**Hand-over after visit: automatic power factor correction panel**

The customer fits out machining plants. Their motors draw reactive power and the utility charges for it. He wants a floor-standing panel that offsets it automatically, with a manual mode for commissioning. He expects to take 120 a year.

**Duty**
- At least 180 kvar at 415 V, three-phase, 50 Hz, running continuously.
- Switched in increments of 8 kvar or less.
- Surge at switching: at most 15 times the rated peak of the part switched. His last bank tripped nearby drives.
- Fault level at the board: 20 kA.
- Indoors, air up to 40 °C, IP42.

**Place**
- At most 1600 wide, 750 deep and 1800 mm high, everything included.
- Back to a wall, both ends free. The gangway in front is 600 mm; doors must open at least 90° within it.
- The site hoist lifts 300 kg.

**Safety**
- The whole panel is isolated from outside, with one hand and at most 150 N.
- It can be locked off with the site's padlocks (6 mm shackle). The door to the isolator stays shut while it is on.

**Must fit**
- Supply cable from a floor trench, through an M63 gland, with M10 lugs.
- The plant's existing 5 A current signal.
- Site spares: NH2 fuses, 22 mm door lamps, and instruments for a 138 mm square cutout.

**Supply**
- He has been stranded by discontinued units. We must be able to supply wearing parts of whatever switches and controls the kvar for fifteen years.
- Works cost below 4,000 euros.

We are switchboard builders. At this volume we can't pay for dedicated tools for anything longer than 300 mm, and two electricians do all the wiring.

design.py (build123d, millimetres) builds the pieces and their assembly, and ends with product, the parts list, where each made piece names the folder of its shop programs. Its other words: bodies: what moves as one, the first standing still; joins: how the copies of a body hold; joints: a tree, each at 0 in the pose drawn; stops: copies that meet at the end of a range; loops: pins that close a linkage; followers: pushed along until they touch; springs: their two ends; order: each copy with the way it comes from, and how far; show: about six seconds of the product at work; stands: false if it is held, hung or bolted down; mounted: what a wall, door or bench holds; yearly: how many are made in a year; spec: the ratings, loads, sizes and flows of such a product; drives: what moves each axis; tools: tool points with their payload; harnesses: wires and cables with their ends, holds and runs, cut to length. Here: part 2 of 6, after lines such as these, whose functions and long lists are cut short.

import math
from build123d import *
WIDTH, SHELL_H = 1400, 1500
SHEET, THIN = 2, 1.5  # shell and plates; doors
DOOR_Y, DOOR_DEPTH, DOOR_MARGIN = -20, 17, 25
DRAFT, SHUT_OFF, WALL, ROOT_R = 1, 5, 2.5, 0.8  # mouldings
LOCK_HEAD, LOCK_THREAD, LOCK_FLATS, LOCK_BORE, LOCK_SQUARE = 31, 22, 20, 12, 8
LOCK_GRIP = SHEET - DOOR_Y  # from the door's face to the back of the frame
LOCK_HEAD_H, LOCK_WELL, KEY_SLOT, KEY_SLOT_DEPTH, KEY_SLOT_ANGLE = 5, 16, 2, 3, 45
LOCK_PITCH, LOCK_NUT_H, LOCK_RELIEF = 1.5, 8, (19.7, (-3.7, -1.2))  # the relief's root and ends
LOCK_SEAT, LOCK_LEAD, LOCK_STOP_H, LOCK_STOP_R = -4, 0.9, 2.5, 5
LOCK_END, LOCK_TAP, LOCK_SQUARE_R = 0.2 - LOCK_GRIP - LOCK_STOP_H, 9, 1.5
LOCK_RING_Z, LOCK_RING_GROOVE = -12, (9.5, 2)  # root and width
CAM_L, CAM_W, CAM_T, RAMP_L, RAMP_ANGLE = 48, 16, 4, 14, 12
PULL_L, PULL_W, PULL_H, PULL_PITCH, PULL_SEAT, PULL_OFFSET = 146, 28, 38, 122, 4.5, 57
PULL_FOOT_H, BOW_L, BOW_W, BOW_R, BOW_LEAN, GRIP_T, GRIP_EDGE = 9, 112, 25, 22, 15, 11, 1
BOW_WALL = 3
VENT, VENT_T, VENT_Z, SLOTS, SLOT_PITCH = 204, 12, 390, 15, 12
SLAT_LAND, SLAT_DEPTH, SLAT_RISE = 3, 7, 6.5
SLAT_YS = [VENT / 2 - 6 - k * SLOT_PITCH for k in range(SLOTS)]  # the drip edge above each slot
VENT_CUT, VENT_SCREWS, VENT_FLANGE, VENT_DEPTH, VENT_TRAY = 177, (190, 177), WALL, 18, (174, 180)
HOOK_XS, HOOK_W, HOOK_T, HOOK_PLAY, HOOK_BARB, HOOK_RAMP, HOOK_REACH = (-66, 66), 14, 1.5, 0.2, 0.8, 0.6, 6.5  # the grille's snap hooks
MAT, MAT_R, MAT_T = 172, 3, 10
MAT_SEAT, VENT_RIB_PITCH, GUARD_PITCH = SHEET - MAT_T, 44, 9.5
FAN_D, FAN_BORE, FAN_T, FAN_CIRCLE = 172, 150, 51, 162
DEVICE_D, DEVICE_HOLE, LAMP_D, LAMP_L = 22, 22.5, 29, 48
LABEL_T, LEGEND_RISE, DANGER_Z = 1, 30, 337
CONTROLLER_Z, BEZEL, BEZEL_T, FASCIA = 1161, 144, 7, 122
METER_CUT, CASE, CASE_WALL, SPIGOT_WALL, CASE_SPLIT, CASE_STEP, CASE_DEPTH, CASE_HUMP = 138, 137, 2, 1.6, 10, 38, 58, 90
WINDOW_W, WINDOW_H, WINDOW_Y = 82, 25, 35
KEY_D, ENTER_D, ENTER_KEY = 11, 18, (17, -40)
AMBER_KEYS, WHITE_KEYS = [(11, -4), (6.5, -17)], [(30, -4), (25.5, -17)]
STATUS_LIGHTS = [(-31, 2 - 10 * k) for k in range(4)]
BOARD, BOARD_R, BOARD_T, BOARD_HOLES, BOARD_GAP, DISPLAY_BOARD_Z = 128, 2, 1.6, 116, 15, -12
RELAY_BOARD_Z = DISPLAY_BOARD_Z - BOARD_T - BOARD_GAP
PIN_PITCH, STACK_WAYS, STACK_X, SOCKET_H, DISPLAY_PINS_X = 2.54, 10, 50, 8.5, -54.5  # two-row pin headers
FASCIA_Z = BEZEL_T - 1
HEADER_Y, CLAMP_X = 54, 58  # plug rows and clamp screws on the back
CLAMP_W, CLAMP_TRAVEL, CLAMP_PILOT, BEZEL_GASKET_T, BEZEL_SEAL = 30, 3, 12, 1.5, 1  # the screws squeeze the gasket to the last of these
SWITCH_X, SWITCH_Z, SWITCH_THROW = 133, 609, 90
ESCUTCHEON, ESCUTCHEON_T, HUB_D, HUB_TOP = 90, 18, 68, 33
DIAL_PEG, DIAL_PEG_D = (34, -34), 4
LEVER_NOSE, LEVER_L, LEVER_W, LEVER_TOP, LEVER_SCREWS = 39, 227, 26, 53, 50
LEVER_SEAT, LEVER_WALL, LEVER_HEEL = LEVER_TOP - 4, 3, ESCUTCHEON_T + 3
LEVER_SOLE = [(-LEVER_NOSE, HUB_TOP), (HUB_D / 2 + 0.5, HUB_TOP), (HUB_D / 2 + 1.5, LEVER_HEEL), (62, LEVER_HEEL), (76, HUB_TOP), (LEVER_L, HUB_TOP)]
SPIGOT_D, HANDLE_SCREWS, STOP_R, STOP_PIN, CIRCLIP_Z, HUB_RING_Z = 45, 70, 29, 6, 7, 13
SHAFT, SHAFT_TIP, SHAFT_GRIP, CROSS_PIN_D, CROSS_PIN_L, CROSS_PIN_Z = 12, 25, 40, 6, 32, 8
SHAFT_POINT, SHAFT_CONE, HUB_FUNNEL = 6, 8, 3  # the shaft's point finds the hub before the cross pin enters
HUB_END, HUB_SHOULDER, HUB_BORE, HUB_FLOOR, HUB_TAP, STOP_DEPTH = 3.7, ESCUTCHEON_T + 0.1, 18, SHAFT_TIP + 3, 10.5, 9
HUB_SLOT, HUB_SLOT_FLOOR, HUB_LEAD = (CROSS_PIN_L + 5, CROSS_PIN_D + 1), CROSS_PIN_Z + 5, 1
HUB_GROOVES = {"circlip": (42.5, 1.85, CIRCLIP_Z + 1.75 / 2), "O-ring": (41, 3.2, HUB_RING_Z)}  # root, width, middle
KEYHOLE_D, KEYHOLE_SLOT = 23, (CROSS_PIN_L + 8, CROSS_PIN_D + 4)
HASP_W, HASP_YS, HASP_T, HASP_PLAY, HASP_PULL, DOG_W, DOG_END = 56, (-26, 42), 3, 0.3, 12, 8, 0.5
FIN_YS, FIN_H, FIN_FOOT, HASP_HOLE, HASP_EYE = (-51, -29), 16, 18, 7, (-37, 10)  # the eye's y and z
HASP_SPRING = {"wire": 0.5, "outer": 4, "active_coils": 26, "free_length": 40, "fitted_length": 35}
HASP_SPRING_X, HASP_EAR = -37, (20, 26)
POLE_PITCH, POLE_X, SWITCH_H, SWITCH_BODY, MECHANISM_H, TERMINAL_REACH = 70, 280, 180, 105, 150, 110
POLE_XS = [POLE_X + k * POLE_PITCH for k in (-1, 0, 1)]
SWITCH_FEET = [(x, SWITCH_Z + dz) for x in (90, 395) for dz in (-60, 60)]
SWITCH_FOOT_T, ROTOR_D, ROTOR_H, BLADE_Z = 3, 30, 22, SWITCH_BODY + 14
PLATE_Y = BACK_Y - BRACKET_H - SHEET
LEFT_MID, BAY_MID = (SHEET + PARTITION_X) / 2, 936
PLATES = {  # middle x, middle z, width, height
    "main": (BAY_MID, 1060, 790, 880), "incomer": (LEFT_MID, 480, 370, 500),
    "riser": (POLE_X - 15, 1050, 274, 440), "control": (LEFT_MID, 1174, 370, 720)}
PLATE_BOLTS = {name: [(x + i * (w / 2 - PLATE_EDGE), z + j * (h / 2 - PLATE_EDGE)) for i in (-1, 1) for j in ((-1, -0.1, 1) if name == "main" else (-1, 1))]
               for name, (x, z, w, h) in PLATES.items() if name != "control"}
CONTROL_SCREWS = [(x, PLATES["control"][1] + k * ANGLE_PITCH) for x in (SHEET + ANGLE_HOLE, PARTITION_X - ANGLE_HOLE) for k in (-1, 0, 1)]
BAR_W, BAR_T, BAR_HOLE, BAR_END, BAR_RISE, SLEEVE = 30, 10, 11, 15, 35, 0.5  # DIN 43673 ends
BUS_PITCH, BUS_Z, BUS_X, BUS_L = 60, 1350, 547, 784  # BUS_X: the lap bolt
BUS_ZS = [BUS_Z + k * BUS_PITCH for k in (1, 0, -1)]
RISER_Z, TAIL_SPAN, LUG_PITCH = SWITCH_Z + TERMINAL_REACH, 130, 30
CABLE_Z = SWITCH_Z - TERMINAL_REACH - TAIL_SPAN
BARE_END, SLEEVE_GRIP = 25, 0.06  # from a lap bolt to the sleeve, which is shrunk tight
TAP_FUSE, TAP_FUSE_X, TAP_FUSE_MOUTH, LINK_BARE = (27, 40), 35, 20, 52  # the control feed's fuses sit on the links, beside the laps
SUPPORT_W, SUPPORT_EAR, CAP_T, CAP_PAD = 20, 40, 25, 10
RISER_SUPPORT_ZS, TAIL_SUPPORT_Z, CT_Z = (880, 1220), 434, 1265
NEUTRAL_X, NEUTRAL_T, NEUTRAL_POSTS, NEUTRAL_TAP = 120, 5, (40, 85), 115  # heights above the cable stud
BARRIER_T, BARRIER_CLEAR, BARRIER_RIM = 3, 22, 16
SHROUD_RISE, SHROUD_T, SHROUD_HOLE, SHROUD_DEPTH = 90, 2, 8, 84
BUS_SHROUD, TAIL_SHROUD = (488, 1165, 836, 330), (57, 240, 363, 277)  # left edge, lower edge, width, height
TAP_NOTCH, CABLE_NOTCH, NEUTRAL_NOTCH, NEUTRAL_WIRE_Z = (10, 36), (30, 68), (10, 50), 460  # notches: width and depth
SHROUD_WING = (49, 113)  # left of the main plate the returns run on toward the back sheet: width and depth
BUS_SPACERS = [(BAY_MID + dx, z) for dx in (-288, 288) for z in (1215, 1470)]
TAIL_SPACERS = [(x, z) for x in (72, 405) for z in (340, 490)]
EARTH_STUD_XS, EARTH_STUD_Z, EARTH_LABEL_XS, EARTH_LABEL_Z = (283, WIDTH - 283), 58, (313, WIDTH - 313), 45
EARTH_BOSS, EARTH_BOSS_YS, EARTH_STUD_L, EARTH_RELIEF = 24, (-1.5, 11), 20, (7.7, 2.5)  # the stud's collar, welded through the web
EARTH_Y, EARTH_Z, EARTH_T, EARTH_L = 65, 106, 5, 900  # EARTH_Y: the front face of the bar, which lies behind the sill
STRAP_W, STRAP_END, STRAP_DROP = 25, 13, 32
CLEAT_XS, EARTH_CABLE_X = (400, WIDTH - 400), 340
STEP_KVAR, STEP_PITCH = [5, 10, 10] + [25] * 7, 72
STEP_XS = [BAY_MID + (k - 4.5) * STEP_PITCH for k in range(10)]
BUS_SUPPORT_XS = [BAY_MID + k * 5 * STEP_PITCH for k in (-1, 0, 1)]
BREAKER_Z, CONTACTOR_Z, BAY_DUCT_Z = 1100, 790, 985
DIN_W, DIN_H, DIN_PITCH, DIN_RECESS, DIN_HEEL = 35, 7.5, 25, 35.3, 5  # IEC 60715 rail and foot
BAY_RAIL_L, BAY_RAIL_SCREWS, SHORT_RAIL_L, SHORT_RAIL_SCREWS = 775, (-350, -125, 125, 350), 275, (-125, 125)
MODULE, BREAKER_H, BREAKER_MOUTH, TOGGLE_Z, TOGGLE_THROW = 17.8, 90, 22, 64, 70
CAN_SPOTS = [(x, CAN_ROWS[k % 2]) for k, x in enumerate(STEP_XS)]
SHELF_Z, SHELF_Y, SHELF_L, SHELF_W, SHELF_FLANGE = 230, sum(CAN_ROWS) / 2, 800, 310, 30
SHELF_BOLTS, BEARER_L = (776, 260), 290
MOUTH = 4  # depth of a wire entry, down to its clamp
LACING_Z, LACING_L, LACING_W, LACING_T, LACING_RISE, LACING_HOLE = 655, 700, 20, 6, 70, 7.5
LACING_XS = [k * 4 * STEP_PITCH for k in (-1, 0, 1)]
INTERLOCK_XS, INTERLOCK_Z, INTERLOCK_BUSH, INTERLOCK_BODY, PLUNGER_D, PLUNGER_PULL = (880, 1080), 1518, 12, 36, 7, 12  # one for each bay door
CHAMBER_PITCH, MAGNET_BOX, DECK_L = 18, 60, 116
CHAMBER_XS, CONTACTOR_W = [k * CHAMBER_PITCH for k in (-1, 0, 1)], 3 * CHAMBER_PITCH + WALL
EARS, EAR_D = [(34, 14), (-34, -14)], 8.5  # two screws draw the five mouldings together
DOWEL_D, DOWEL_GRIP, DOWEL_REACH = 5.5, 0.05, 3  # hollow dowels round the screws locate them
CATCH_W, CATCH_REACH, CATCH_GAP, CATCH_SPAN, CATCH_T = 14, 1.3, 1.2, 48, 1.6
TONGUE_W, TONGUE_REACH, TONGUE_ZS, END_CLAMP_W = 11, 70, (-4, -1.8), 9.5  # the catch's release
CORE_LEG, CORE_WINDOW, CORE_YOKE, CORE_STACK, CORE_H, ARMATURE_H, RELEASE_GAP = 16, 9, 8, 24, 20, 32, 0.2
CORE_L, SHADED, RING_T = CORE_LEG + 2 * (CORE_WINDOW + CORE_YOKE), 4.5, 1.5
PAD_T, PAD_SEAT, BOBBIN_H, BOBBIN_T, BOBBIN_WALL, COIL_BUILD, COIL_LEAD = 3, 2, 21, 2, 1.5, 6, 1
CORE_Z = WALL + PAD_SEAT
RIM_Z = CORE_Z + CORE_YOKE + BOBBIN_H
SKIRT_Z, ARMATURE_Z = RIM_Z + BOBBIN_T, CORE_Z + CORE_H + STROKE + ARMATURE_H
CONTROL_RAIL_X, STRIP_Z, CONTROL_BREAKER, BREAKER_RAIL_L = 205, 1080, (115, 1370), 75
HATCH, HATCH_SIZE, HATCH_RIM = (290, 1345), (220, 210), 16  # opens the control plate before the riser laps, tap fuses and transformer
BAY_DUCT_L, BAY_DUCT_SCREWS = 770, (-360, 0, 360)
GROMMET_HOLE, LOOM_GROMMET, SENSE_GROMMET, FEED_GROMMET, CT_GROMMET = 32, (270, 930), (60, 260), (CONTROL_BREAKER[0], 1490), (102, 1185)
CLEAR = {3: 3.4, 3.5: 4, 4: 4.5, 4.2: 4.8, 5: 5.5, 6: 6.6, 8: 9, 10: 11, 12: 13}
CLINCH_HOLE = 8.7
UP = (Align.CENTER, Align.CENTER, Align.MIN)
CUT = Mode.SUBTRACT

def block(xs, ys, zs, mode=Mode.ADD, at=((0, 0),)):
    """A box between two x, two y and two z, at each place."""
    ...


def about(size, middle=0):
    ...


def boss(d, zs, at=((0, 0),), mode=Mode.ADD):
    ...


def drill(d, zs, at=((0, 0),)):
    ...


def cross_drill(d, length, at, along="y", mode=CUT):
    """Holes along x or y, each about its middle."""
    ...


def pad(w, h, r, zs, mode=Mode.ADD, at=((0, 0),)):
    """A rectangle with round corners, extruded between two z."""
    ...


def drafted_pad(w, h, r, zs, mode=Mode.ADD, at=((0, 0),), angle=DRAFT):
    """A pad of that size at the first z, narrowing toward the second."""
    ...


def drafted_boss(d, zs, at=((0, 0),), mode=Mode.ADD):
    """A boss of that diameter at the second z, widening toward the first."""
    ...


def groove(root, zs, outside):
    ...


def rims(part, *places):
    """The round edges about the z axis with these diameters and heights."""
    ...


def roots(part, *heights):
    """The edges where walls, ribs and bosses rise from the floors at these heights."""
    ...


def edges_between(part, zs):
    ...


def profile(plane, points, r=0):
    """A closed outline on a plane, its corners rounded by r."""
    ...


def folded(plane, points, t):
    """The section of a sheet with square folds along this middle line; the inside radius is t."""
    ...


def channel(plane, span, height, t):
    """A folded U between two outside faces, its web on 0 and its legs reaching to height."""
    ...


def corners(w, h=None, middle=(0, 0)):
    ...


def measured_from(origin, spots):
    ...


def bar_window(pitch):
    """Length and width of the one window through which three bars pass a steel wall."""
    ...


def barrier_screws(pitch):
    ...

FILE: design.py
# ================================================================ locks, pulls, vents, labels
def make_lock_housing():
    with BuildPart() as p:
        boss(LOCK_HEAD, (0, LOCK_HEAD_H))
        fillet(p.edges().sort_by(Axis.Z)[-1], 3)
        boss(LOCK_THREAD, (LOCK_END, 0))  # M22 x 1.5
        groove(*LOCK_RELIEF, LOCK_HEAD)
        drill(LOCK_WELL, (LOCK_SEAT, LOCK_HEAD_H))
        drill(LOCK_BORE, (LOCK_END, 0))
        chamfer(rims(p, (LOCK_THREAD, LOCK_END), (LOCK_BORE, LOCK_SEAT)), LOCK_LEAD)  # lead-ins for the nut and the O-ring
        with BuildSketch():
            Circle(LOCK_HEAD)
            Rectangle(LOCK_FLATS, LOCK_FLATS, mode=CUT)
        extrude(amount=LOCK_END, mode=CUT)
        pad(2 * CAM_W, 2 * CAM_W, LOCK_STOP_R, (LOCK_END, LOCK_END + LOCK_STOP_H), CUT, [(CAM_W / 2, CAM_W / 2)])  # leaves the cam's two stops
    return p.part


def make_lock_spindle():
    end, top, (root, width) = 0.2 - LOCK_GRIP - CAM_T, LOCK_HEAD_H - 1, LOCK_RING_GROOVE
    with BuildPart() as p:
        boss(LOCK_WELL - 0.2, (LOCK_SEAT, top))
        chamfer(p.edges().sort_by(Axis.Z)[-1], 1)
        boss(LOCK_BORE - 0.15, (-LOCK_GRIP, LOCK_SEAT))
        groove(root, about(width, LOCK_RING_Z), LOCK_BORE)
        pad(LOCK_SQUARE - 0.2, LOCK_SQUARE - 0.2, LOCK_SQUARE_R, (end, -LOCK_GRIP))
        drill(4, (end, end + LOCK_TAP))  # tapped M4
        with Locations((0, 0, top)):
            Box(LOCK_WELL, KEY_SLOT, 2 * KEY_SLOT_DEPTH, rotation=(0, 0, KEY_SLOT_ANGLE), mode=CUT)
    return p.part


def cam_blank():
    with BuildPart() as p:
        with BuildSketch() as outline:
            Rectangle(CAM_L, CAM_W, align=(Align.MIN, Align.CENTER))
            fillet(outline.vertices().group_by(Axis.X)[-1], 2)
            Circle(CAM_W / 2)
            RectangleRounded(LOCK_SQUARE, LOCK_SQUARE, LOCK_SQUARE_R, mode=CUT)
        extrude(amount=-CAM_T)
    return p.part


def make_lock_cam():  # the ramp at its tip draws the door onto its gasket
    fall = RAMP_L * math.tan(math.radians(RAMP_ANGLE))
    with BuildPart() as p:
        add(cam_blank())
        extrude(profile(Plane.XZ, [(CAM_L - RAMP_L, 0), (CAM_L, 0), (CAM_L, -fall)]), CAM_W / 2, both=True, mode=CUT)
    return p.part


def pull_bow(inset):
    """The side view of the pull's bow, so far inside its outer face."""
    lean, top = math.radians(BOW_LEAN), PULL_H - inset
    foot = BOW_L / 2 - inset / math.cos(lean)
    with BuildSketch(Plane.YZ) as bow:
        Trapezoid(2 * foot, top, 90 - BOW_LEAN, align=(Align.CENTER, Align.MIN))
        fillet(bow.vertices().group_by(Axis.Y)[-1], BOW_R - inset)
    return bow.sketch


def bow_body(inset):
    with BuildPart() as p:
        extrude(pull_bow(inset), BOW_W, both=True)
        drafted_pad(BOW_W - 2 * inset, PULL_L, 0, (0, PULL_H + 1), Mode.INTERSECT)
        fillet([e for f in p.faces() if abs(f.normal_at().X) > 0.9 for e in f.edges() if e.center().Z > 1], 4 - inset)
    return p.part


def make_pull_handle():
    foot, feet = PULL_L - PULL_PITCH, [(0, y) for y in about(PULL_PITCH)]
    with BuildPart() as hollow:
        add(bow_body(BOW_WALL))
        drafted_pad(BOW_W, 1.8, 0, (PULL_H, 0), CUT, [(0, k * 15) for k in range(-2, 3)])
        fillet(edges_between(hollow, (1, PULL_H)), ROOT_R)
        drafted_pad(BOW_W - 2 * BOW_WALL, BOW_L - 6.5, 0, (0, PULL_FOOT_H - WALL))
    with BuildPart() as soles:
        drafted_pad(PULL_W - 2 * WALL, foot - 2 * WALL, 1.5, (0, PULL_FOOT_H - WALL), at=feet)
        drafted_boss(14.5, (PULL_FOOT_H - WALL, 0), feet, CUT)
        fillet(soles.edges().group_by(Axis.Z)[-1], ROOT_R)
    with BuildPart() as p:
        add(bow_body(0))
        extrude(pull_bow(GRIP_T), BOW_W, both=True, mode=CUT)
        fillet([e for e in p.edges(Select.NEW) if e.center().Z > 1 and abs(e.center().X) > 1], GRIP_EDGE)
        drafted_pad(PULL_W, foot, 4, (0, PULL_FOOT_H), at=feet)
        add([hollow.part, soles.part], mode=CUT)
        drafted_boss(10.2, (PULL_H, PULL_SEAT), feet, CUT)
        drafted_boss(CLEAR[5], (PULL_SEAT, 0), feet, CUT)
    return p.part


def slat_sections(*points):
    """One outline at each slat, measured up and in from its drip edge."""
    with BuildSketch(Plane.YZ) as sections:
        with Locations(*[(y, VENT_T) for y in SLAT_YS]):
            Polygon(*[(up, -depth) for up, depth in points], align=None)
    return sections.sketch


SLAT_ROOT = SLAT_LAND + SLAT_RISE - SLOT_PITCH


def vent_grooves():
    return slat_sections((0, 0), (SLAT_LAND - SLOT_PITCH, 0), (SLAT_ROOT, SLAT_DEPTH), (-1, SLAT_DEPTH))


HOOK_NECK, HOOK_CREST = ((VENT_CUT / 2 + out, -THIN - out / HOOK_RAMP) for out in (-HOOK_PLAY, HOOK_BARB))
HOOK_ROOT = (HOOK_NECK[0] - 0.7, VENT_T)


def at_hooks(points, width, zs, angle):
    """A side view at each of the four hooks, so wide at the first z and narrowing toward the second."""
    with BuildPart() as p:
        for way in (1, -1):
            extrude(profile(Plane.YZ, [(way * y, z) for y, z in points]), VENT / 2, both=True)
        drafted_pad(width, 2 * VENT, 0, zs, Mode.INTERSECT, [(x, 0) for x in HOOK_XS], angle)
    return p.part


def hook_windows():
    y, z = HOOK_CREST
    return at_hooks([HOOK_ROOT, HOOK_NECK, HOOK_CREST, (y + 0.2, z), (y + 1, VENT_T)], HOOK_W + 2, (VENT_T, z), 3)


def make_vent_grille():  # the slats fall outward and shed drips; a pull unclips it from the cutout and frees the mat
    back, slope, inside = SLAT_DEPTH + WALL, SLAT_RISE / SLAT_DEPTH, HOOK_NECK[0] - HOOK_T
    hook = [HOOK_ROOT, HOOK_NECK, HOOK_CREST, (inside + 1, -HOOK_REACH), (inside, -HOOK_REACH), (inside - 1, VENT_T)]
    sill = SLAT_YS[-1] - SLOT_PITCH
    with BuildPart() as hollow:
        block(about(VENT), about(VENT), (0, VENT_T - back))
        extrude(slat_sections((SLAT_LAND * slope, SLAT_LAND), (1.6, SLAT_LAND), (0.7, back), (back * slope, back)), VENT / 2, both=True)
        extrude(profile(Plane.YZ, [(-VENT / 2, 0), (sill + VENT_T * slope, 0), (sill + WALL * slope, VENT_T - WALL), (-VENT / 2, VENT_T - WALL)]), VENT / 2, both=True)
        drafted_pad(VENT - 2 * WALL, VENT - 2 * WALL, 2.5, (0, VENT_T), Mode.INTERSECT)
    with BuildPart() as slots:
        extrude(slat_sections((0, 0), (SLAT_ROOT, SLAT_DEPTH), (SLAT_ROOT - 0.2, back), (back * slope, back)), VENT / 2, both=True)
        drafted_pad(VENT_CUT, VENT - 2 * WALL, 0, (0, VENT_T), Mode.INTERSECT)
    with BuildPart() as air:
        add([hollow.part, slots.part])
        drafted_pad(2, 2 * VENT, 0, (VENT_T + 1, -1), CUT, [(k * VENT_RIB_PITCH, 0) for k in (-1, 0, 1)])  # ribs tie the slats and hold the mat
    with BuildPart() as p:
        drafted_pad(VENT, VENT, 5, (0, VENT_T))
        fillet(p.edges().group_by(Axis.Z)[-1], 2)
        add(air.part, mode=CUT)
        add(at_hooks(hook, HOOK_W, (VENT_T - 1, -HOOK_REACH), DRAFT))
        extrude(vent_grooves(), VENT, both=True, mode=CUT)
        extrude(profile(Plane.YZ, [(sill - 3, VENT_T), (sill - 4, VENT_T - 0.6), (sill - 5, VENT_T)]), VENT, both=True, mode=CUT)
        add(hook_windows(), mode=CUT)  # the mould reaches each barb through one
    return p.part


FAN_HOLES = corners(FAN_CIRCLE * math.sqrt(0.5))


def make_vent_frame():  # screwed to the sheet, it holds the mat and guards the fan, which sits on its ring
    floor, screws = MAT_SEAT - WALL, corners(*VENT_SCREWS)
    with BuildPart() as p:
        pad(VENT, VENT, 5, (-VENT_FLANGE, 0))
        drafted_pad(*(size + 2 * WALL for size in VENT_TRAY), MAT_R + WALL, (0, floor))
        fillet(p.edges().group_by(Axis.Z)[0], 2)
        drafted_boss(FAN_BORE + 2 * WALL, (floor, -VENT_DEPTH))
        drafted_boss(11, (floor, -VENT_DEPTH), FAN_HOLES)
        drafted_boss(7, (-VENT_FLANGE, -11), screws)
        drafted_pad(*VENT_TRAY, MAT_R, (0, MAT_SEAT), CUT)
        fillet(roots(p, -VENT_FLANGE, MAT_SEAT, floor), ROOT_R)
        drafted_boss(FAN_BORE, (-VENT_DEPTH, MAT_SEAT), mode=CUT)
        with Locations((0, 0, floor)):
            add([make_ring(*about(4, 2 * k * GUARD_PITCH), WALL) for k in range(2, 8)])
            with PolarLocations(0, 4, angular_range=180):
                Box(FAN_BORE + 4, 3, WALL, align=UP)
        boss(20, (floor, MAT_SEAT))
        drafted_pad(1.5, 4.5, 0, (MAT_SEAT - 1, -1), at=corners(2 * VENT_RIB_PITCH, MAT + 5))  # these ribs keep the mat clear of the grille's hooks
        drafted_boss(2.6, (0, -9), screws, CUT)
        drill(5, (-VENT_DEPTH, floor + 1), FAN_HOLES)  # M4 inserts
    return p.part


def make_filter_mat():
    with BuildPart() as p:
        pad(MAT, MAT, MAT_R, (0, MAT_T))
    return p.part


def label(w, h, r=1):
    with BuildPart() as p:
        pad(w, h, r, (0, LABEL_T))
    return p.part


def make_danger_plate():
    return label(98, 74, 4)


def make_step_legend():
    return label(32, 9)


def make_controller_legend():
    return label(66, 8)


def make_selector_legend():
    return label(40, 12)


def make_earth_label():
    return label(20, 30)


# ================================================================ incomer handle
def keyhole(zs):
    drill(KEYHOLE_D, zs)
    pad(*KEYHOLE_SLOT, 1, zs, CUT)


def make_handle_escutcheon():
    gap, spring = HASP_T + 2 * HASP_PLAY, HASP_SPRING["outer"] + 2 * HASP_PLAY
    left, top = -HASP_W / 2 - HASP_PLAY, FIN_H + HASP_PLAY
    fin_way = [(0, 0), (0, top), (gap, top), (gap, gap + 2), (gap + 2, gap), (FIN_FOOT + 2 * HASP_PLAY, gap), (FIN_FOOT + 2 * HASP_PLAY, 0)]
    with BuildPart() as p:
        pad(ESCUTCHEON, ESCUTCHEON, 6, (0, ESCUTCHEON_T))
        chamfer(p.edges().group_by(Axis.Z)[-1], 1)
        boss(DIAL_PEG_D, (ESCUTCHEON_T, ESCUTCHEON_T + LABEL_T), [DIAL_PEG])  # sets the dial the right way up
        block(about(HASP_W + 2 * HASP_PLAY), (HASP_YS[0] - HASP_PULL, HASP_YS[1]), (0, gap), CUT)  # guides and stops the padlock slide
        block((HASP_SPRING_X - spring / 2, 0), (HASP_EAR[0] - HASP_PULL - 1, HASP_EAR[1] + 1), (0, gap), CUT)
        block(about(spring, HASP_SPRING_X), (HASP_EAR[0] - HASP_SPRING["fitted_length"], HASP_EAR[1] + 1), (0, spring), CUT)
        extrude(profile(Plane.XZ.offset(-HASP_YS[0]), [(left + x, z) for x, z in fin_way]), ESCUTCHEON / 2, mode=CUT)
        drill(SPIGOT_D, (0, ESCUTCHEON_T))
        chamfer(rims(p, (SPIGOT_D, ESCUTCHEON_T)), 1)  # leads the O-ring in
        drill(62, (0, CIRCLIP_Z + 1.9))  # room for the circlip
        drill(3.3, (0, 14), corners(HANDLE_SCREWS))
        with BuildSketch(Plane.XY.offset(ESCUTCHEON_T)):  # the stop pin's track from OFF to ON
            with BuildLine(mode=Mode.PRIVATE):
                track = CenterArc((0, 0), STOP_R, 0.4 - SWITCH_THROW / 2, SWITCH_THROW - 0.8)
            SlotArc(track, STOP_PIN + 0.4)
        extrude(amount=-7, mode=CUT)
    return p.part


DIAL_TICKS, TICK_SPAN, TICK_W, TICK_DEPTH = (90, 90 + SWITCH_THROW), (HUB_D / 2 + 2, HUB_D / 2 + 7), 1, 0.3  # ON and OFF


def make_handle_dial():
    with BuildPart() as p:
        pad(ESCUTCHEON - 4, ESCUTCHEON - 4, 4, (0, LABEL_T))
        drill(HUB_D + 1, (0, LABEL_T))
        drill(DIAL_PEG_D + 0.5, (0, LABEL_T), [DIAL_PEG])
        with BuildSketch(Plane.XY.offset(LABEL_T)):
            with PolarLocations(sum(TICK_SPAN) / 2, 2, DIAL_TICKS[0], 2 * SWITCH_THROW):
                SlotCenterToCenter(TICK_SPAN[1] - TICK_SPAN[0], TICK_W)
        extrude(amount=-TICK_DEPTH, mode=CUT)
    return p.part


STOP_SPOT = (STOP_R * math.cos(math.radians(SWITCH_THROW / 2)), STOP_R * math.sin(math.radians(SWITCH_THROW / 2)))


def make_handle_hub():
    funnel = HUB_END + HUB_FUNNEL - DOG_END
    with BuildPart() as dog:  # for the padlock slide
        boss(SPIGOT_D - 0.3, (DOG_END, HUB_END))
        chamfer(dog.edges().sort_by(Axis.Z)[0], 0.5)
        block(about(DOG_W), (HUB_BORE / 2, SPIGOT_D), (DOG_END, HUB_END), Mode.INTERSECT)
    with BuildPart() as p:
        boss(HUB_D, (HUB_SHOULDER, HUB_TOP))
        fillet(p.edges().sort_by(Axis.Z)[-1], 4)
        boss(SPIGOT_D - 0.3, (HUB_END, HUB_SHOULDER))
        for root, width, z in HUB_GROOVES.values():
            groove(root, about(width, z), SPIGOT_D)
        drill(HUB_BORE, (0, HUB_FLOOR))
        with BuildSketch():  # takes the shaft's cross pin as the door shuts
            SlotOverall(*HUB_SLOT)
        extrude(amount=HUB_SLOT_FLOOR, mode=CUT)
        chamfer(p.faces().sort_by(Axis.Z)[0].inner_wires()[0].edges(), HUB_LEAD)
        add(dog)
        with Locations((0, 0, DOG_END)):
            Cone(HUB_BORE / 2 + funnel, HUB_BORE / 2, funnel, align=UP, mode=CUT)
        drill(STOP_PIN, (HUB_SHOULDER, HUB_SHOULDER + STOP_DEPTH), [STOP_SPOT])
        drill(5, (HUB_TOP - HUB_TAP, HUB_TOP), [(x, 0) for x in about(LEVER_SCREWS)])  # tapped M5
    return p.part


def lever_body(inset):
    with BuildPart() as p:
        with BuildSketch(Plane.XY.offset(LEVER_HEEL)) as plan:
            with Locations(((LEVER_L - LEVER_NOSE) / 2, 0)):
                Rectangle(LEVER_L + LEVER_NOSE - 2 * inset, LEVER_W - 2 * inset)
            fillet(plan.vertices().group_by(Axis.X)[0], 11 - inset)
            fillet(plan.vertices().group_by(Axis.X)[-1], 6 - inset)
        extrude(amount=LEVER_TOP - LEVER_HEEL - inset, taper=DRAFT)
        fillet(p.edges().group_by(Axis.Z)[-1], 4 - inset)
    return p.part


def make_handle_lever():
    screws = [(x, 0) for x in about(LEVER_SCREWS)]
    with BuildPart() as hollow:
        add(lever_body(LEVER_WALL))
        drafted_pad(2.2, 2 * LEVER_W, 0, (LEVER_TOP, LEVER_HEEL), CUT, [(k * LEVER_SCREWS / 2, 0) for k in range(-1, 9)])
        drafted_boss(11, (LEVER_TOP, LEVER_HEEL), screws, CUT)
        fillet(edges_between(hollow, (LEVER_HEEL + 1, LEVER_TOP)), ROOT_R)
        drafted_boss(15, (LEVER_TOP, LEVER_SEAT - WALL), screws, CUT)
    with BuildPart() as p:
        add(lever_body(0))
        add(hollow, mode=CUT)
        extrude(profile(Plane.XZ, [*LEVER_SOLE, (LEVER_L, 0), (-LEVER_NOSE, 0)]), LEVER_W, both=True, mode=CUT)
        drafted_boss(10.2, (LEVER_TOP, LEVER_SEAT), screws, CUT)
        drafted_boss(5.3, (LEVER_SEAT, HUB_TOP), screws, CUT)
    return p.part


def make_padlock_slide():
    plate, slot, sweep_r = (HASP_PLAY, HASP_PLAY + HASP_T), DOG_W + 2 * HASP_PLAY, SPIGOT_D / 2 + 0.5
    fin, foot, middle = (HASP_T - HASP_W) / 2, FIN_FOOT - HASP_W / 2, sum(plate) / 2
    with BuildPart() as sweep_room:  # the dog's way from OFF to ON
        boss(2 * sweep_r, plate)
        block((-slot / 2, sweep_r), (-KEYHOLE_SLOT[1] / 2, sweep_r), plate, Mode.INTERSECT)
    with BuildPart() as p:
        block(about(HASP_W), HASP_YS, plate)
        fillet(p.edges().filter_by(Axis.Z), 2)
        block((HASP_SPRING_X - HASP_SPRING["outer"] / 2, 0), HASP_EAR, plate)
        block((fin + 1.5 * HASP_T, foot), (FIN_YS[1], 0), plate)
        extrude(folded(Plane.XZ.offset(-FIN_YS[1]), [(fin, FIN_H), (fin, middle), (foot, middle)], HASP_T), FIN_YS[1] - FIN_YS[0], dir=(0, -1, 0))
        keyhole(plate)
        add(sweep_room, mode=CUT)
        block(about(SHAFT + 3), (0, SHAFT / 2 + 1.5 + HASP_PULL), plate, CUT)  # passes the shaft, and not its cross pin
        block(about(slot), (0, sweep_r + HASP_PULL), plate, CUT)  # takes the dog
        cross_drill(HASP_HOLE, HASP_T, [(fin, *HASP_EYE)], "x")  # for a shackle of 5 to 6.5
    return p.part


def make_padlock_spring():  # draws the slide in
    return coil_spring(HASP_SPRING)


def make_interlock_plate():  # the cross pin passes the keyhole only at OFF
    with BuildPart() as p:
        pad(ESCUTCHEON, ESCUTCHEON, 6, (-SHEET, 0))
        keyhole((-SHEET, 0))
        drill(CLEAR[4.2], (-SHEET, 0), corners(HANDLE_SCREWS))
    return p.part


SHAFT_END = PLATE_Y - MECHANISM_H - ROTOR_H + SHAFT_GRIP


def make_switch_shaft():  # z = 0 is the door's face
    with BuildPart() as p:
        block(about(SHAFT), about(SHAFT), (DOOR_Y - SHAFT_END, SHAFT_TIP))
        revolve(profile(Plane.XZ, [(SHAFT_POINT / 2, SHAFT_TIP), (HUB_BORE / 2, SHAFT_TIP), (HUB_BORE / 2, SHAFT_TIP - SHAFT_CONE)]), mode=CUT)
        cross_drill(CROSS_PIN_D, SHAFT, [(0, 0, CROSS_PIN_Z)], "x")
    return p.part


# ================================================================ controller
def make_controller_bezel():
    back, frame, through, posts = FASCIA_Z - WALL, BEZEL_T - WALL, (0, BEZEL_T), corners(BOARD_HOLES)
    with BuildPart() as p:
        drafted_pad(BEZEL, BEZEL, 4, through)  # meter 144, IEC 61554
        fillet(p.edges().group_by(Axis.Z)[-1], 2)
        pad(FASCIA, FASCIA, 2, (FASCIA_Z, BEZEL_T), CUT)
        drafted_pad(BEZEL - 2 * CASE_WALL, BEZEL - 2 * CASE_WALL, 3, (0, frame), CUT)
        drafted_pad(CASE, CASE, 3, (frame, -CASE_SPLIT))  # centres it in the cutout
        drafted_pad(CASE - 2 * SPIGOT_WALL, CASE - 2 * SPIGOT_WALL, 1.5, (-CASE_SPLIT, frame), CUT)
        pad(FASCIA + 2 * CASE_WALL, FASCIA + 2 * CASE_WALL, 4, (back, frame))
        fillet(roots(p, frame, FASCIA_Z), 0.7)
        pad(WINDOW_W + 0.4, WINDOW_H + 0.4, 2, (FASCIA_Z - LABEL_T, FASCIA_Z), CUT, [(0, WINDOW_Y)])
        pad(WINDOW_W - 7, WINDOW_H - 8, 1, through, CUT, [(0, WINDOW_Y)])
        drill(KEY_D + 0.6, through, AMBER_KEYS + WHITE_KEYS)
        drill(ENTER_D + 0.6, through, [ENTER_KEY])
        drill(3.1, through, STATUS_LIGHTS)
        drafted_boss(7.5, (back, DISPLAY_BOARD_Z), posts)
        fillet(roots(p, back), 0.7)
        drafted_boss(3.4, (DISPLAY_BOARD_Z, back), posts, CUT)
        drill(4, (DISPLAY_BOARD_Z, DISPLAY_BOARD_Z + 6), posts)  # M3 inserts
    return p.part


def case_body(inset):
    with BuildPart() as p:
        drafted_pad(CASE - 2 * inset, CASE - 2 * inset, 4 - inset, (-CASE_SPLIT, inset - CASE_DEPTH))
        drafted_pad(2 * CASE, CASE, 0, (-CASE_DEPTH, inset - CASE_STEP), CUT, [(0, y) for y in about(CASE + CASE_HUMP - 2 * inset)])
        fillet(roots(p, inset - CASE_STEP), ROOT_R + inset)
        fillet(edges_between(p, (-CASE_DEPTH - 1, CASE_WALL + 1 - CASE_STEP)), ROOT_R + CASE_WALL - inset)
    return p.part


def make_controller_case():
    clamps, posts = [(x, 0) for x in about(2 * CLAMP_X)], corners(BOARD_HOLES)
    with BuildPart() as p:
        add(case_body(0))
        add(case_body(CASE_WALL), mode=CUT)
        pad(62, 12, 1, (-CASE_STEP, CASE_WALL - CASE_STEP), CUT, [(0, y) for y in about(2 * HEADER_Y)])
        pad(2, 50, 0.9, (-CASE_DEPTH, CASE_WALL - CASE_DEPTH), CUT, [(8 * k, 0) for k in range(-4, 5)])
        drafted_boss(7, (CASE_WALL - CASE_STEP, RELAY_BOARD_Z - BOARD_T), posts)
        drafted_boss(CLEAR[3], (RELAY_BOARD_Z - BOARD_T, -CASE_STEP), posts, CUT)
        drafted_boss(7, (CASE_WALL - CASE_DEPTH, CLAMP_PILOT + 1.5 - CASE_DEPTH), clamps)
        fillet([e for e in roots(p, CASE_WALL - CASE_STEP, CASE_WALL - CASE_DEPTH) if e.is_closed], ROOT_R)
        drafted_boss(2.6, (-CASE_DEPTH, CLAMP_PILOT - CASE_DEPTH), clamps, CUT)
    return p.part


CLAMP_Z, CLAMP_SCREWS = -CASE_DEPTH - CLAMP_TRAVEL - SHEET, [(x, 0) for x in about(2 * CLAMP_X)]


def make_controller_clamp():  # a stirrup that stands on the door behind the bezel's rim, clear of the case, which its screws draw in
    with BuildPart() as p:
        extrude(channel(Plane.XZ, about(BEZEL + 1), -CLAMP_Z - BEZEL_SEAL - THIN, SHEET), CLAMP_W / 2, both=True)
        drill(CLEAR[3.5], (0, SHEET), CLAMP_SCREWS)
    return p.part


def make_bezel_gasket():
    with BuildPart() as p:
        pad(BEZEL, BEZEL, 4, (0, BEZEL_GASKET_T))
        pad(CASE, CASE, 3, (0, BEZEL_GASKET_T), CUT)
    return p.part


def make_display_window():
    return label(WINDOW_W, WINDOW_H, 2)


def controller_board():
    with BuildPart() as p:
        pad(BOARD, BOARD, BOARD_R, (0, BOARD_T))
        drill(3.2, (0, BOARD_T), corners(BOARD_HOLES))
    return p.part


def make_display_board():  # processor, display, keys and status lights
    return controller_board()


def make_relay_board():  # supply, measuring inputs and ten step relays
    return controller_board()


def make_display():  # 20 x 2 characters, on its pin header and two feet
    with BuildPart() as p:
        block(about(116), about(37), (5, 6.6))
        block(about(92), about(30), (6.6, 15))
        block(about(5, DISPLAY_PINS_X), about(20), (0, 5))
        boss(5, (0, 5), [(54, y) for y in about(29)])
    return p.part


def stack_body(height):
    block(about(2 * PIN_PITCH), about(STACK_WAYS * PIN_PITCH), (0, height))


def stack_pins(zs, mode):
    block(about(0.64), about(0.64), zs, mode, [(x, (k - (STACK_WAYS - 1) / 2) * PIN_PITCH) for x in about(PIN_PITCH) for k in range(STACK_WAYS)])


def make_board_header():  # joins the two boards
    with BuildPart() as p:
        stack_body(2.5)
        stack_pins((0, BOARD_GAP - 2.5), Mode.ADD)
    return p.part


def make_board_socket():
    with BuildPart() as p:
        stack_body(SOCKET_H)
        stack_pins((2, SOCKET_H), CUT)
    return p.part


def make_key(d):
    top = BEZEL_T + 0.5 - DISPLAY_BOARD_Z
    with BuildPart() as p:
        boss(d, (top - 6, top))
        fillet(p.edges().sort_by(Axis.Z)[-1], 1)
        boss(3.5, (0, top - 6))
        block(about(6), about(6), (0, 3.5))
    return p.part


# ================================================================ door instruments
def device_barrel():
    """22 mm device, IEC 60947-5-1: threaded barrel with two screw terminals at its end"""
    boss(DEVICE_D, (-18, 0))
    boss(DEVICE_D - 2, (-LAMP_L, -18))
    block(about(5), about(6), (-LAMP_L, MOUTH - LAMP_L), CUT, [(-4.5, 0), (4.5, 0)])


def make_lamp():
    with BuildPart() as p:
        boss(LAMP_D - 2, (4, 15))
        fillet(p.edges().sort_by(Axis.Z)[-1], 5)
        boss(LAMP_D, (0, 5))
        device_barrel()
    return p.part


def make_selector_body():
    with BuildPart() as p:
        boss(LAMP_D, (0, 8))
        chamfer(p.edges().sort_by(Axis.Z)[-1], 1.5)
        device_barrel()
        drill(12, (-6, 8))
    return p.part


def make_selector_knob():
    with BuildPart() as p:
        pad(8, LAMP_D, 3, (11, 24))
        fillet(p.edges().group_by(Axis.Z)[-1], 2)
        boss(LAMP_D - 4, (8, 13))
        boss(11.9, (-6, 8))
        block(about(1.2), (3, LAMP_D / 2), (23.5, 24), CUT)  # pointer
    return p.part


# ================================================================ mounting plates and shelf
def mounting_plate(name, holes):
    """A plate about its middle, face on z = 0; holes maps a diameter to places (x, z) in the cabinet."""
    with BuildPart() as p:
        pad(*PLATES[name][2:], 5, (-SHEET, 0))
        for d, spots in holes.items():
            drill(d, (-SHEET, 0), measured_from(PLATES[name], spots))
    return p.part


BUS_SUPPORT_BOLTS = [(x, z) for x in BUS_SUPPORT_XS for z in about(BUS_PITCH, BUS_Z)]
RISER_SUPPORT_BOLTS = [(x, z) for z in RISER_SUPPORT_ZS for x in about(POLE_PITCH, POLE_X)]
TAIL_SUPPORT_BOLTS = [(x, TAIL_SUPPORT_Z) for x in about(POLE_PITCH, POLE_X)]
NEUTRAL_SPOTS = [(NEUTRAL_X, CABLE_Z + dz) for dz in NEUTRAL_POSTS]
BAY_RAIL_SPOTS = [(BAY_MID + dx, z) for z in (BREAKER_Z, CONTACTOR_Z) for dx in BAY_RAIL_SCREWS]
CONTROL_RAIL_SPOTS = [(CONTROL_RAIL_X + dx, STRIP_Z) for dx in SHORT_RAIL_SCREWS] + [(x, CONTROL_BREAKER[1]) for x in about(2 * DIN_PITCH, CONTROL_BREAKER[0])]
HATCH_SCREWS = corners(HATCH_SIZE[0] - HATCH_RIM, HATCH_SIZE[1] + HATCH_RIM, HATCH)
DUCT_SPOTS = [(BAY_MID + dx, BAY_DUCT_Z) for dx in BAY_DUCT_SCREWS]
LACING_SPOTS = [(BAY_MID + dx, LACING_Z) for dx in LACING_XS]
PLATE_NUTS = {"main": BUS_SUPPORT_BOLTS + BUS_SPACERS + LACING_SPOTS, "incomer": SWITCH_FEET + TAIL_SUPPORT_BOLTS + NEUTRAL_SPOTS + TAIL_SPACERS, "riser": RISER_SUPPORT_BOLTS}
PLATE_HOLE = 8.5  # takes up the scatter of the welded brackets

def make_main_plate():  # rails and the duct's spacers on tapped M5 holes
    return mounting_plate("main", {PLATE_HOLE: PLATE_BOLTS["main"], CLINCH_HOLE: PLATE_NUTS["main"], 5: BAY_RAIL_SPOTS + DUCT_SPOTS})


def make_incomer_plate():
    return mounting_plate("incomer", {PLATE_HOLE: PLATE_BOLTS["incomer"], CLINCH_HOLE: PLATE_NUTS["incomer"]})


def make_riser_plate():
    return mounting_plate("riser", {PLATE_HOLE: PLATE_BOLTS["riser"], CLINCH_HOLE: PLATE_NUTS["riser"]})


def make_control_plate():  # rails and hatch cover on tapped M5 holes
    with BuildPart() as p:
        add(mounting_plate("control", {CLEAR[6] + 1: CONTROL_SCREWS, 5: CONTROL_RAIL_SPOTS + HATCH_SCREWS, GROMMET_HOLE: [FEED_GROMMET, CT_GROMMET]}))
        pad(*HATCH_SIZE, 8, (-SHEET, 0), CUT, measured_from(PLATES["control"], [HATCH]))
    return p.part


def make_hatch_cover():
    with BuildPart() as p:
        pad(*(size + 2 * HATCH_RIM for size in HATCH_SIZE), 8, (0, SHROUD_T))
        drill(CLEAR[5] + 0.5, (0, SHROUD_T), measured_from(HATCH, HATCH_SCREWS))
    return p.part


def make_lacing_bar():  # the capacitors' leads are tied to it, and don't hang on the contactors
    with BuildPart() as p:
        block(about(LACING_L), about(LACING_W), (0, LACING_T))
        drill(LACING_HOLE, (0, LACING_T), [(x, 0) for x in LACING_XS])
        drill(LACING_HOLE, (0, LACING_T), [(x, 0) for step in STEP_XS for x in about(16, step - BAY_MID)])  # two for each tie
    return p.part


def make_door_switch_bracket():  # hangs behind the lintel
    with BuildPart() as p:
        pad(40, 64, 4, (-SHEET, 0), at=[(0, 20)])
        drill(INTERLOCK_BUSH + 0.5, (-SHEET, 0))
    return p.part


def make_capacitor_shelf():  # its flanges stand up, so that an arm reaches the cans' nuts over the sill
    through = (0, SHEET)
    studs = measured_from((BAY_MID, SHELF_Y), CAN_SPOTS)
    with BuildPart() as p:
        extrude(channel(Plane.YZ, about(SHELF_W), SHELF_FLANGE, SHEET), SHELF_L / 2, both=True)
        drill(CLEAR[12], through, studs)
        drill(CLEAR[6] + 1, through, corners(*SHELF_BOLTS))
        pad(10, 80, 4.9, through, CUT, [(x, -y) for x, y in studs])  # air rises between the cans
    return p.part


# ================================================================ bars and their insulation
def flat_bar(span, t=BAR_T):
    """Copper bar along x with a lap hole for M10 at 0 and at span."""
    with BuildPart() as p:
        block((-BAR_END, span + BAR_END), about(BAR_W), (0, t))
        drill(BAR_HOLE, (0, t), [(0, 0), (span, 0)])
    return p.part


RISER_SPANS, LINK_SPANS = [z - RISER_Z for z in BUS_ZS], [BUS_X - x for x in POLE_XS]


def make_cable_tail():  # bar end 30, DIN 43673: takes a lug with one hole or two
    with BuildPart() as p:
        block((-LUG_PITCH - BAR_END, TAIL_SPAN + BAR_END), about(BAR_W), (0, BAR_T))
        drill(BAR_HOLE, (0, BAR_T), [(-LUG_PITCH, 0), (0, 0), (TAIL_SPAN, 0)])
    return p.part


def make_riser(phase):
    return flat_bar(RISER_SPANS[phase])


def make_link(phase):
    with BuildPart() as p:
        add(flat_bar(LINK_SPANS[phase]))
        drill(8, (0, BAR_T), [(TAP_FUSE_X, 0)])  # tapped M8
    return p.part


def tap_xs(phase):
    return [x + (phase - 1) * MODULE for x in STEP_XS]


def make_busbar(phase):
    with BuildPart() as p:
        block((-BAR_END, BUS_L - BAR_END), about(BAR_W), (0, BAR_T))
        drill(BAR_HOLE, (0, BAR_T))
        drill(6, (0, BAR_T), [(x - BUS_X, 0) for x in tap_xs(phase)])  # tapped M6, one above each step's pole
    return p.part


def make_sleeve(span, start=BARE_END):
    with BuildPart() as p:
        block((start, span - BARE_END), about(BAR_W + 2 * SLEEVE), (-SLEEVE, BAR_T + SLEEVE))
        block((0, span), about(BAR_W - SLEEVE_GRIP), about(BAR_T - SLEEVE_GRIP, BAR_T / 2), CUT)
    return p.part


def make_neutral_link():
    with BuildPart() as p:
        block((-BAR_END, NEUTRAL_TAP + 10), about(BAR_W), (0, NEUTRAL_T))
        drill(BAR_HOLE, (0, NEUTRAL_T))
        drill(CLEAR[6], (0, NEUTRAL_T), [(x, 0) for x in NEUTRAL_POSTS])
        drill(6, (0, NEUTRAL_T), [(NEUTRAL_TAP, 0)])  # tapped M6
    return p.part


EARTH_BOLT_XS = (*EARTH_STUD_XS, *CLEAT_XS, EARTH_CABLE_X)


def make_earth_bar():
    with BuildPart() as p:
        block(about(EARTH_L), about(BAR_W), (-EARTH_T, 0))
        drill(CLEAR[8], (-EARTH_T, 0), [(x - WIDTH / 2, 0) for x in EARTH_BOLT_XS])
    return p.part


STRAP_REACH, STRAP_RISE = EARTH_Y + 1.5 * EARTH_T - EARTH_BOSS_YS[1], EARTH_Z - EARTH_STUD_Z
STRAP_LINE = [(EARTH_T / 2, STRAP_END), (EARTH_T / 2, -STRAP_DROP), (STRAP_REACH, -STRAP_DROP), (STRAP_REACH, STRAP_RISE + BAR_W / 2)]


def make_earth_strap():  # from the stud, under the channel's flange and up through the floor
    with BuildPart() as p:
        extrude(folded(Plane.YZ, STRAP_LINE, EARTH_T), STRAP_W / 2, both=True)
        cross_drill(CLEAR[10], EARTH_T, [(0, EARTH_T / 2, 0)])
        cross_drill(CLEAR[8] + 1, EARTH_T, [(0, STRAP_REACH, STRAP_RISE)])
    return p.part


def make_earth_stud():  # stud M10 on each side of a collar: the site's lug goes on the outer one, the strap stays on the inner
    (root, width), back = EARTH_RELIEF, EARTH_BOSS_YS[0] - EARTH_BOSS_YS[1]
    with BuildPart() as p:
        boss(10, (back - EARTH_STUD_L, EARTH_STUD_L))
        chamfer(p.edges().filter_by(GeomType.CIRCLE), 1)
        groove(root, (back - width, width), EARTH_BOSS)
        boss(EARTH_BOSS - 0.2, (back, 0))
    return p.part


def support_strip(pitch, length, height):
    """Its two bolts stand between the phases, so that each bar is clamped."""
    with BuildPart() as p:
        block(about(length), about(SUPPORT_W), (0, height))
        drill(CLEAR[6], (0, height), [(x, 0) for x in about(pitch)])
    return p.part


def bar_support(pitch, sleeve):
    """A comb whose teeth rise past the bars and shroud the bolts: the way from a bar to a bolt is 20 long."""
    top = BAR_RISE + BAR_T + CAP_PAD - 1
    with BuildPart() as p:
        add(support_strip(pitch, 2 * (pitch + SUPPORT_EAR), top))
        block(about(BAR_W + 2 * sleeve + 0.4), about(SUPPORT_W), (BAR_RISE - sleeve, top), CUT, [(k * pitch, 0) for k in (-1, 0, 1)])
    return p.part


def bar_cap(pitch):
    """Its three pads reach into the comb and bear on the bars alone."""
    with BuildPart() as p:
        add(support_strip(pitch, 2 * pitch + BAR_W, CAP_T))
        block(about(pitch - BAR_W), about(SUPPORT_W), (CAP_T - CAP_PAD, CAP_T), CUT, [(x, 0) for x in about(pitch)])
    return p.part


def make_busbar_support():
    return bar_support(BUS_PITCH, 0)


def make_riser_support():
    return bar_support(POLE_PITCH, SLEEVE)


def make_busbar_cap():
    return bar_cap(BUS_PITCH)


def make_riser_cap():
    return bar_cap(POLE_PITCH)


def barrier(pitch):
    with BuildPart() as p:
        pad(*(size + 2 * BARRIER_RIM for size in bar_window(pitch)), 4, (0, BARRIER_T))
        pad(BAR_W + 6, BAR_T + 8, 3, (0, BARRIER_T), CUT, [(k * pitch, 0) for k in (-1, 0, 1)])
        drill(CLEAR[4], (0, BARRIER_T), barrier_screws(pitch))
    return p.part


def make_riser_barrier():
    return barrier(POLE_PITCH)


def make_link_barrier():
    return barrier(BUS_PITCH)


def shroud(sizes, spacers, closed=True):
    """A clear tray over four spacers, its returns reaching nearly to the plate; the origin is the lower left corner of its face."""
    (w, h), bend, mid = sizes[2:], 2 * SHROUD_T, SHROUD_T / 2
    left = [(mid, -SHROUD_DEPTH), (mid, -mid)] if closed else [(0, -mid)]
    with BuildPart() as p:
        extrude(folded(Plane.XZ.offset(-bend), [*left, (w - mid, -mid), (w - mid, -SHROUD_DEPTH)], SHROUD_T), h - 2 * bend, dir=(0, 1, 0))
        extrude(channel(Plane.YZ.offset(w - bend), (0, h), -SHROUD_DEPTH, SHROUD_T), w - bend - bend * closed, dir=(-1, 0, 0))
        drill(SHROUD_HOLE, (-SHROUD_T, 0), measured_from(sizes, spacers))
    return p.part


def make_busbar_shroud():  # the partition shuts its left end; each tap has a notch of its own, too narrow for a finger
    x, _, _, h = BUS_SHROUD
    with BuildPart() as p:
        add(shroud(BUS_SHROUD, BUS_SPACERS, closed=False))
        block((0, SHROUD_WING[0]), (0, SHROUD_T), (-SHROUD_WING[1], -SHROUD_DEPTH), at=[(0, 0), (0, h - SHROUD_T)])
        with BuildSketch(Plane.XZ):
            with Locations(*[(u - x, -SHROUD_DEPTH) for phase in range(3) for u in tap_xs(phase)]):
                SlotOverall(2 * TAP_NOTCH[1], TAP_NOTCH[0], rotation=90)
        extrude(amount=-SHROUD_T, mode=CUT)
    return p.part


def make_terminal_shroud():  # the switch shuts its top; the cable notches lie more than a finger's length below the tails
    x, z, _, h = TAIL_SHROUD
    with BuildPart() as p:
        add(shroud(TAIL_SHROUD, TAIL_SPACERS))
        block(about(CABLE_NOTCH[0]), (0, SHROUD_T), about(2 * CABLE_NOTCH[1], -SHROUD_DEPTH), CUT, [(u - x, 0) for u in (NEUTRAL_X, *POLE_XS)])
        block(about(BAR_W + 4), (h - SHROUD_T, h), (-SHROUD_DEPTH, BAR_RISE - SHROUD_RISE + BAR_T), CUT, [(u - x, 0) for u in POLE_XS])
        block((0, SHROUD_T), about(NEUTRAL_NOTCH[0], NEUTRAL_WIRE_Z - z), about(2 * NEUTRAL_NOTCH[1], -SHROUD_DEPTH), CUT)
    return p.part


# ================================================================ contactor: magnet
def screw_ears(zs, d=EAR_D, web=3):
    drafted_boss(d, zs, EARS)
    drafted_pad(7, web, 0, zs, at=[(x - math.copysign(4, x), y) for x, y in EARS])


def stake(sizes, grip, formed):
    """A moulded stud through a sheet: with its head hot formed, or as it leaves the mould."""
    shank, d, h = sizes
    with BuildPart() as p:
        boss(shank, (0, grip))
        boss(d, (grip, grip + h)) if formed else boss(shank, (grip, grip + h * (d / shank) ** 2))
    return p.part


def magnet_room():
    """The inside of the base, with the windows over the rail's hook and catch, and the slots that free the catch's beam."""
    with BuildPart() as windows:
        drafted_pad(CATCH_W + 2, 6, 0, (WALL, -CATCH_GAP), at=[(0, y) for y in about(DIN_RECESS)], angle=SHUT_OFF)
        drafted_pad(CATCH_SPAN, DIN_RECESS + 0.2, 0, (WALL, -CATCH_GAP), Mode.INTERSECT)
    with BuildPart() as p:
        drafted_pad(CONTACTOR_W - 2 * WALL, MAGNET_BOX - 2 * WALL, 1.5, (RIM_Z, WALL))
        drafted_pad(1.8, 24, 0, (WALL, CORE_Z + CORE_YOKE - 2), CUT, [(x, 0) for x in about(CORE_STACK + 2.2)])  # ribs steady the core
        fillet(p.edges().group_by(Axis.Z)[0], ROOT_R)
        add(windows)
        pad(CATCH_SPAN, 2, ROOT_R, (0, WALL), at=[(0, y) for y in about(CATCH_T + 2, -(DIN_RECESS + CATCH_T) / 2)])
    return p.part


def release_tongue():
    root, (sole, top) = -(DIN_RECESS + CATCH_T) / 2, TONGUE_ZS
    with BuildPart() as p:
        extrude(profile(Plane.YZ, [(root, sole), (root, top), (-TONGUE_REACH, top - 0.5), (-TONGUE_REACH, sole)]), TONGUE_W / 2, both=True)
    return p.part


def make_contactor_base():  # DIN foot, IEC 60715: a fixed hook above, a catch on a sprung beam below
    edge, heel = DIN_RECESS / 2, min(TONGUE_ZS)
    lip = [(edge + 1, -CATCH_GAP), (edge - CATCH_REACH, -CATCH_GAP), (edge - CATCH_REACH, -CATCH_GAP - 0.6), (edge + 0.2, heel), (edge + 1, heel)]
    with BuildPart() as p:
        drafted_pad(CONTACTOR_W, MAGNET_BOX, 4, (RIM_Z, 0))
        drafted_pad(STEP_PITCH - 0.2, 3, 0, (RIM_Z, 0))  # these ribs space the row between its end clamps
        screw_ears((RIM_Z, RIM_Z - 12))
        boss(DOWEL_D + DOWEL_GRIP, (RIM_Z, SKIRT_Z + DOWEL_REACH), EARS)
        for way, t in ((1, WALL), (-1, CATCH_T)):
            drafted_pad(CATCH_SPAN + 2 * WALL, t, 0, (0, heel), at=[(0, way * (edge + t / 2))])
            extrude(profile(Plane.YZ, [(way * y, z) for y, z in lip]), CATCH_W / 2, both=True)
        add(release_tongue())
        pad(TONGUE_W - 4, 2.5, ROOT_R, TONGUE_ZS, CUT, [(0, 4.5 - TONGUE_REACH)])  # a screwdriver in this eye, past the hood, draws the catch
        add(magnet_room(), mode=CUT)
        chamfer(p.edges().group_by(Axis.Z)[-1], 0.3)
        drafted_boss(3.75, (SKIRT_Z + DOWEL_REACH, RIM_Z), EARS, CUT)  # the screws pass the dowels, and cut their thread in the ears
        drafted_boss(2.8, (RIM_Z, RIM_Z - 9), EARS, CUT)
    return p.part


def make_core_pad():  # adhesive on both sides; it cushions the magnet's blow, and keeps the core against the bobbin
    with BuildPart() as p:
        pad(CORE_STACK - 2, 26, 2, (0, PAD_T))
    return p.part


def e_stack(height):
    with BuildPart() as p:
        block(about(CORE_STACK), about(CORE_L), (0, height))
        block(about(CORE_STACK), about(CORE_WINDOW), (CORE_YOKE, height), CUT, [(0, y) for y in about(CORE_LEG + CORE_WINDOW)])
    return p.part


def make_magnet_core(stock=0):  # the middle leg stands back, so that the armature lets go
    with BuildPart() as p:
        add(e_stack(CORE_H + stock))
        block(about(CORE_STACK), about(CORE_LEG), (CORE_H - RELEASE_GAP, CORE_H + stock), CUT)
        block(about(CORE_STACK), about(RING_T + 0.1), (CORE_H - RING_T - 1, CORE_H + stock), CUT, [(0, y) for y in about(CORE_L - 2 * SHADED - RING_T - 0.1)])
    return p.part
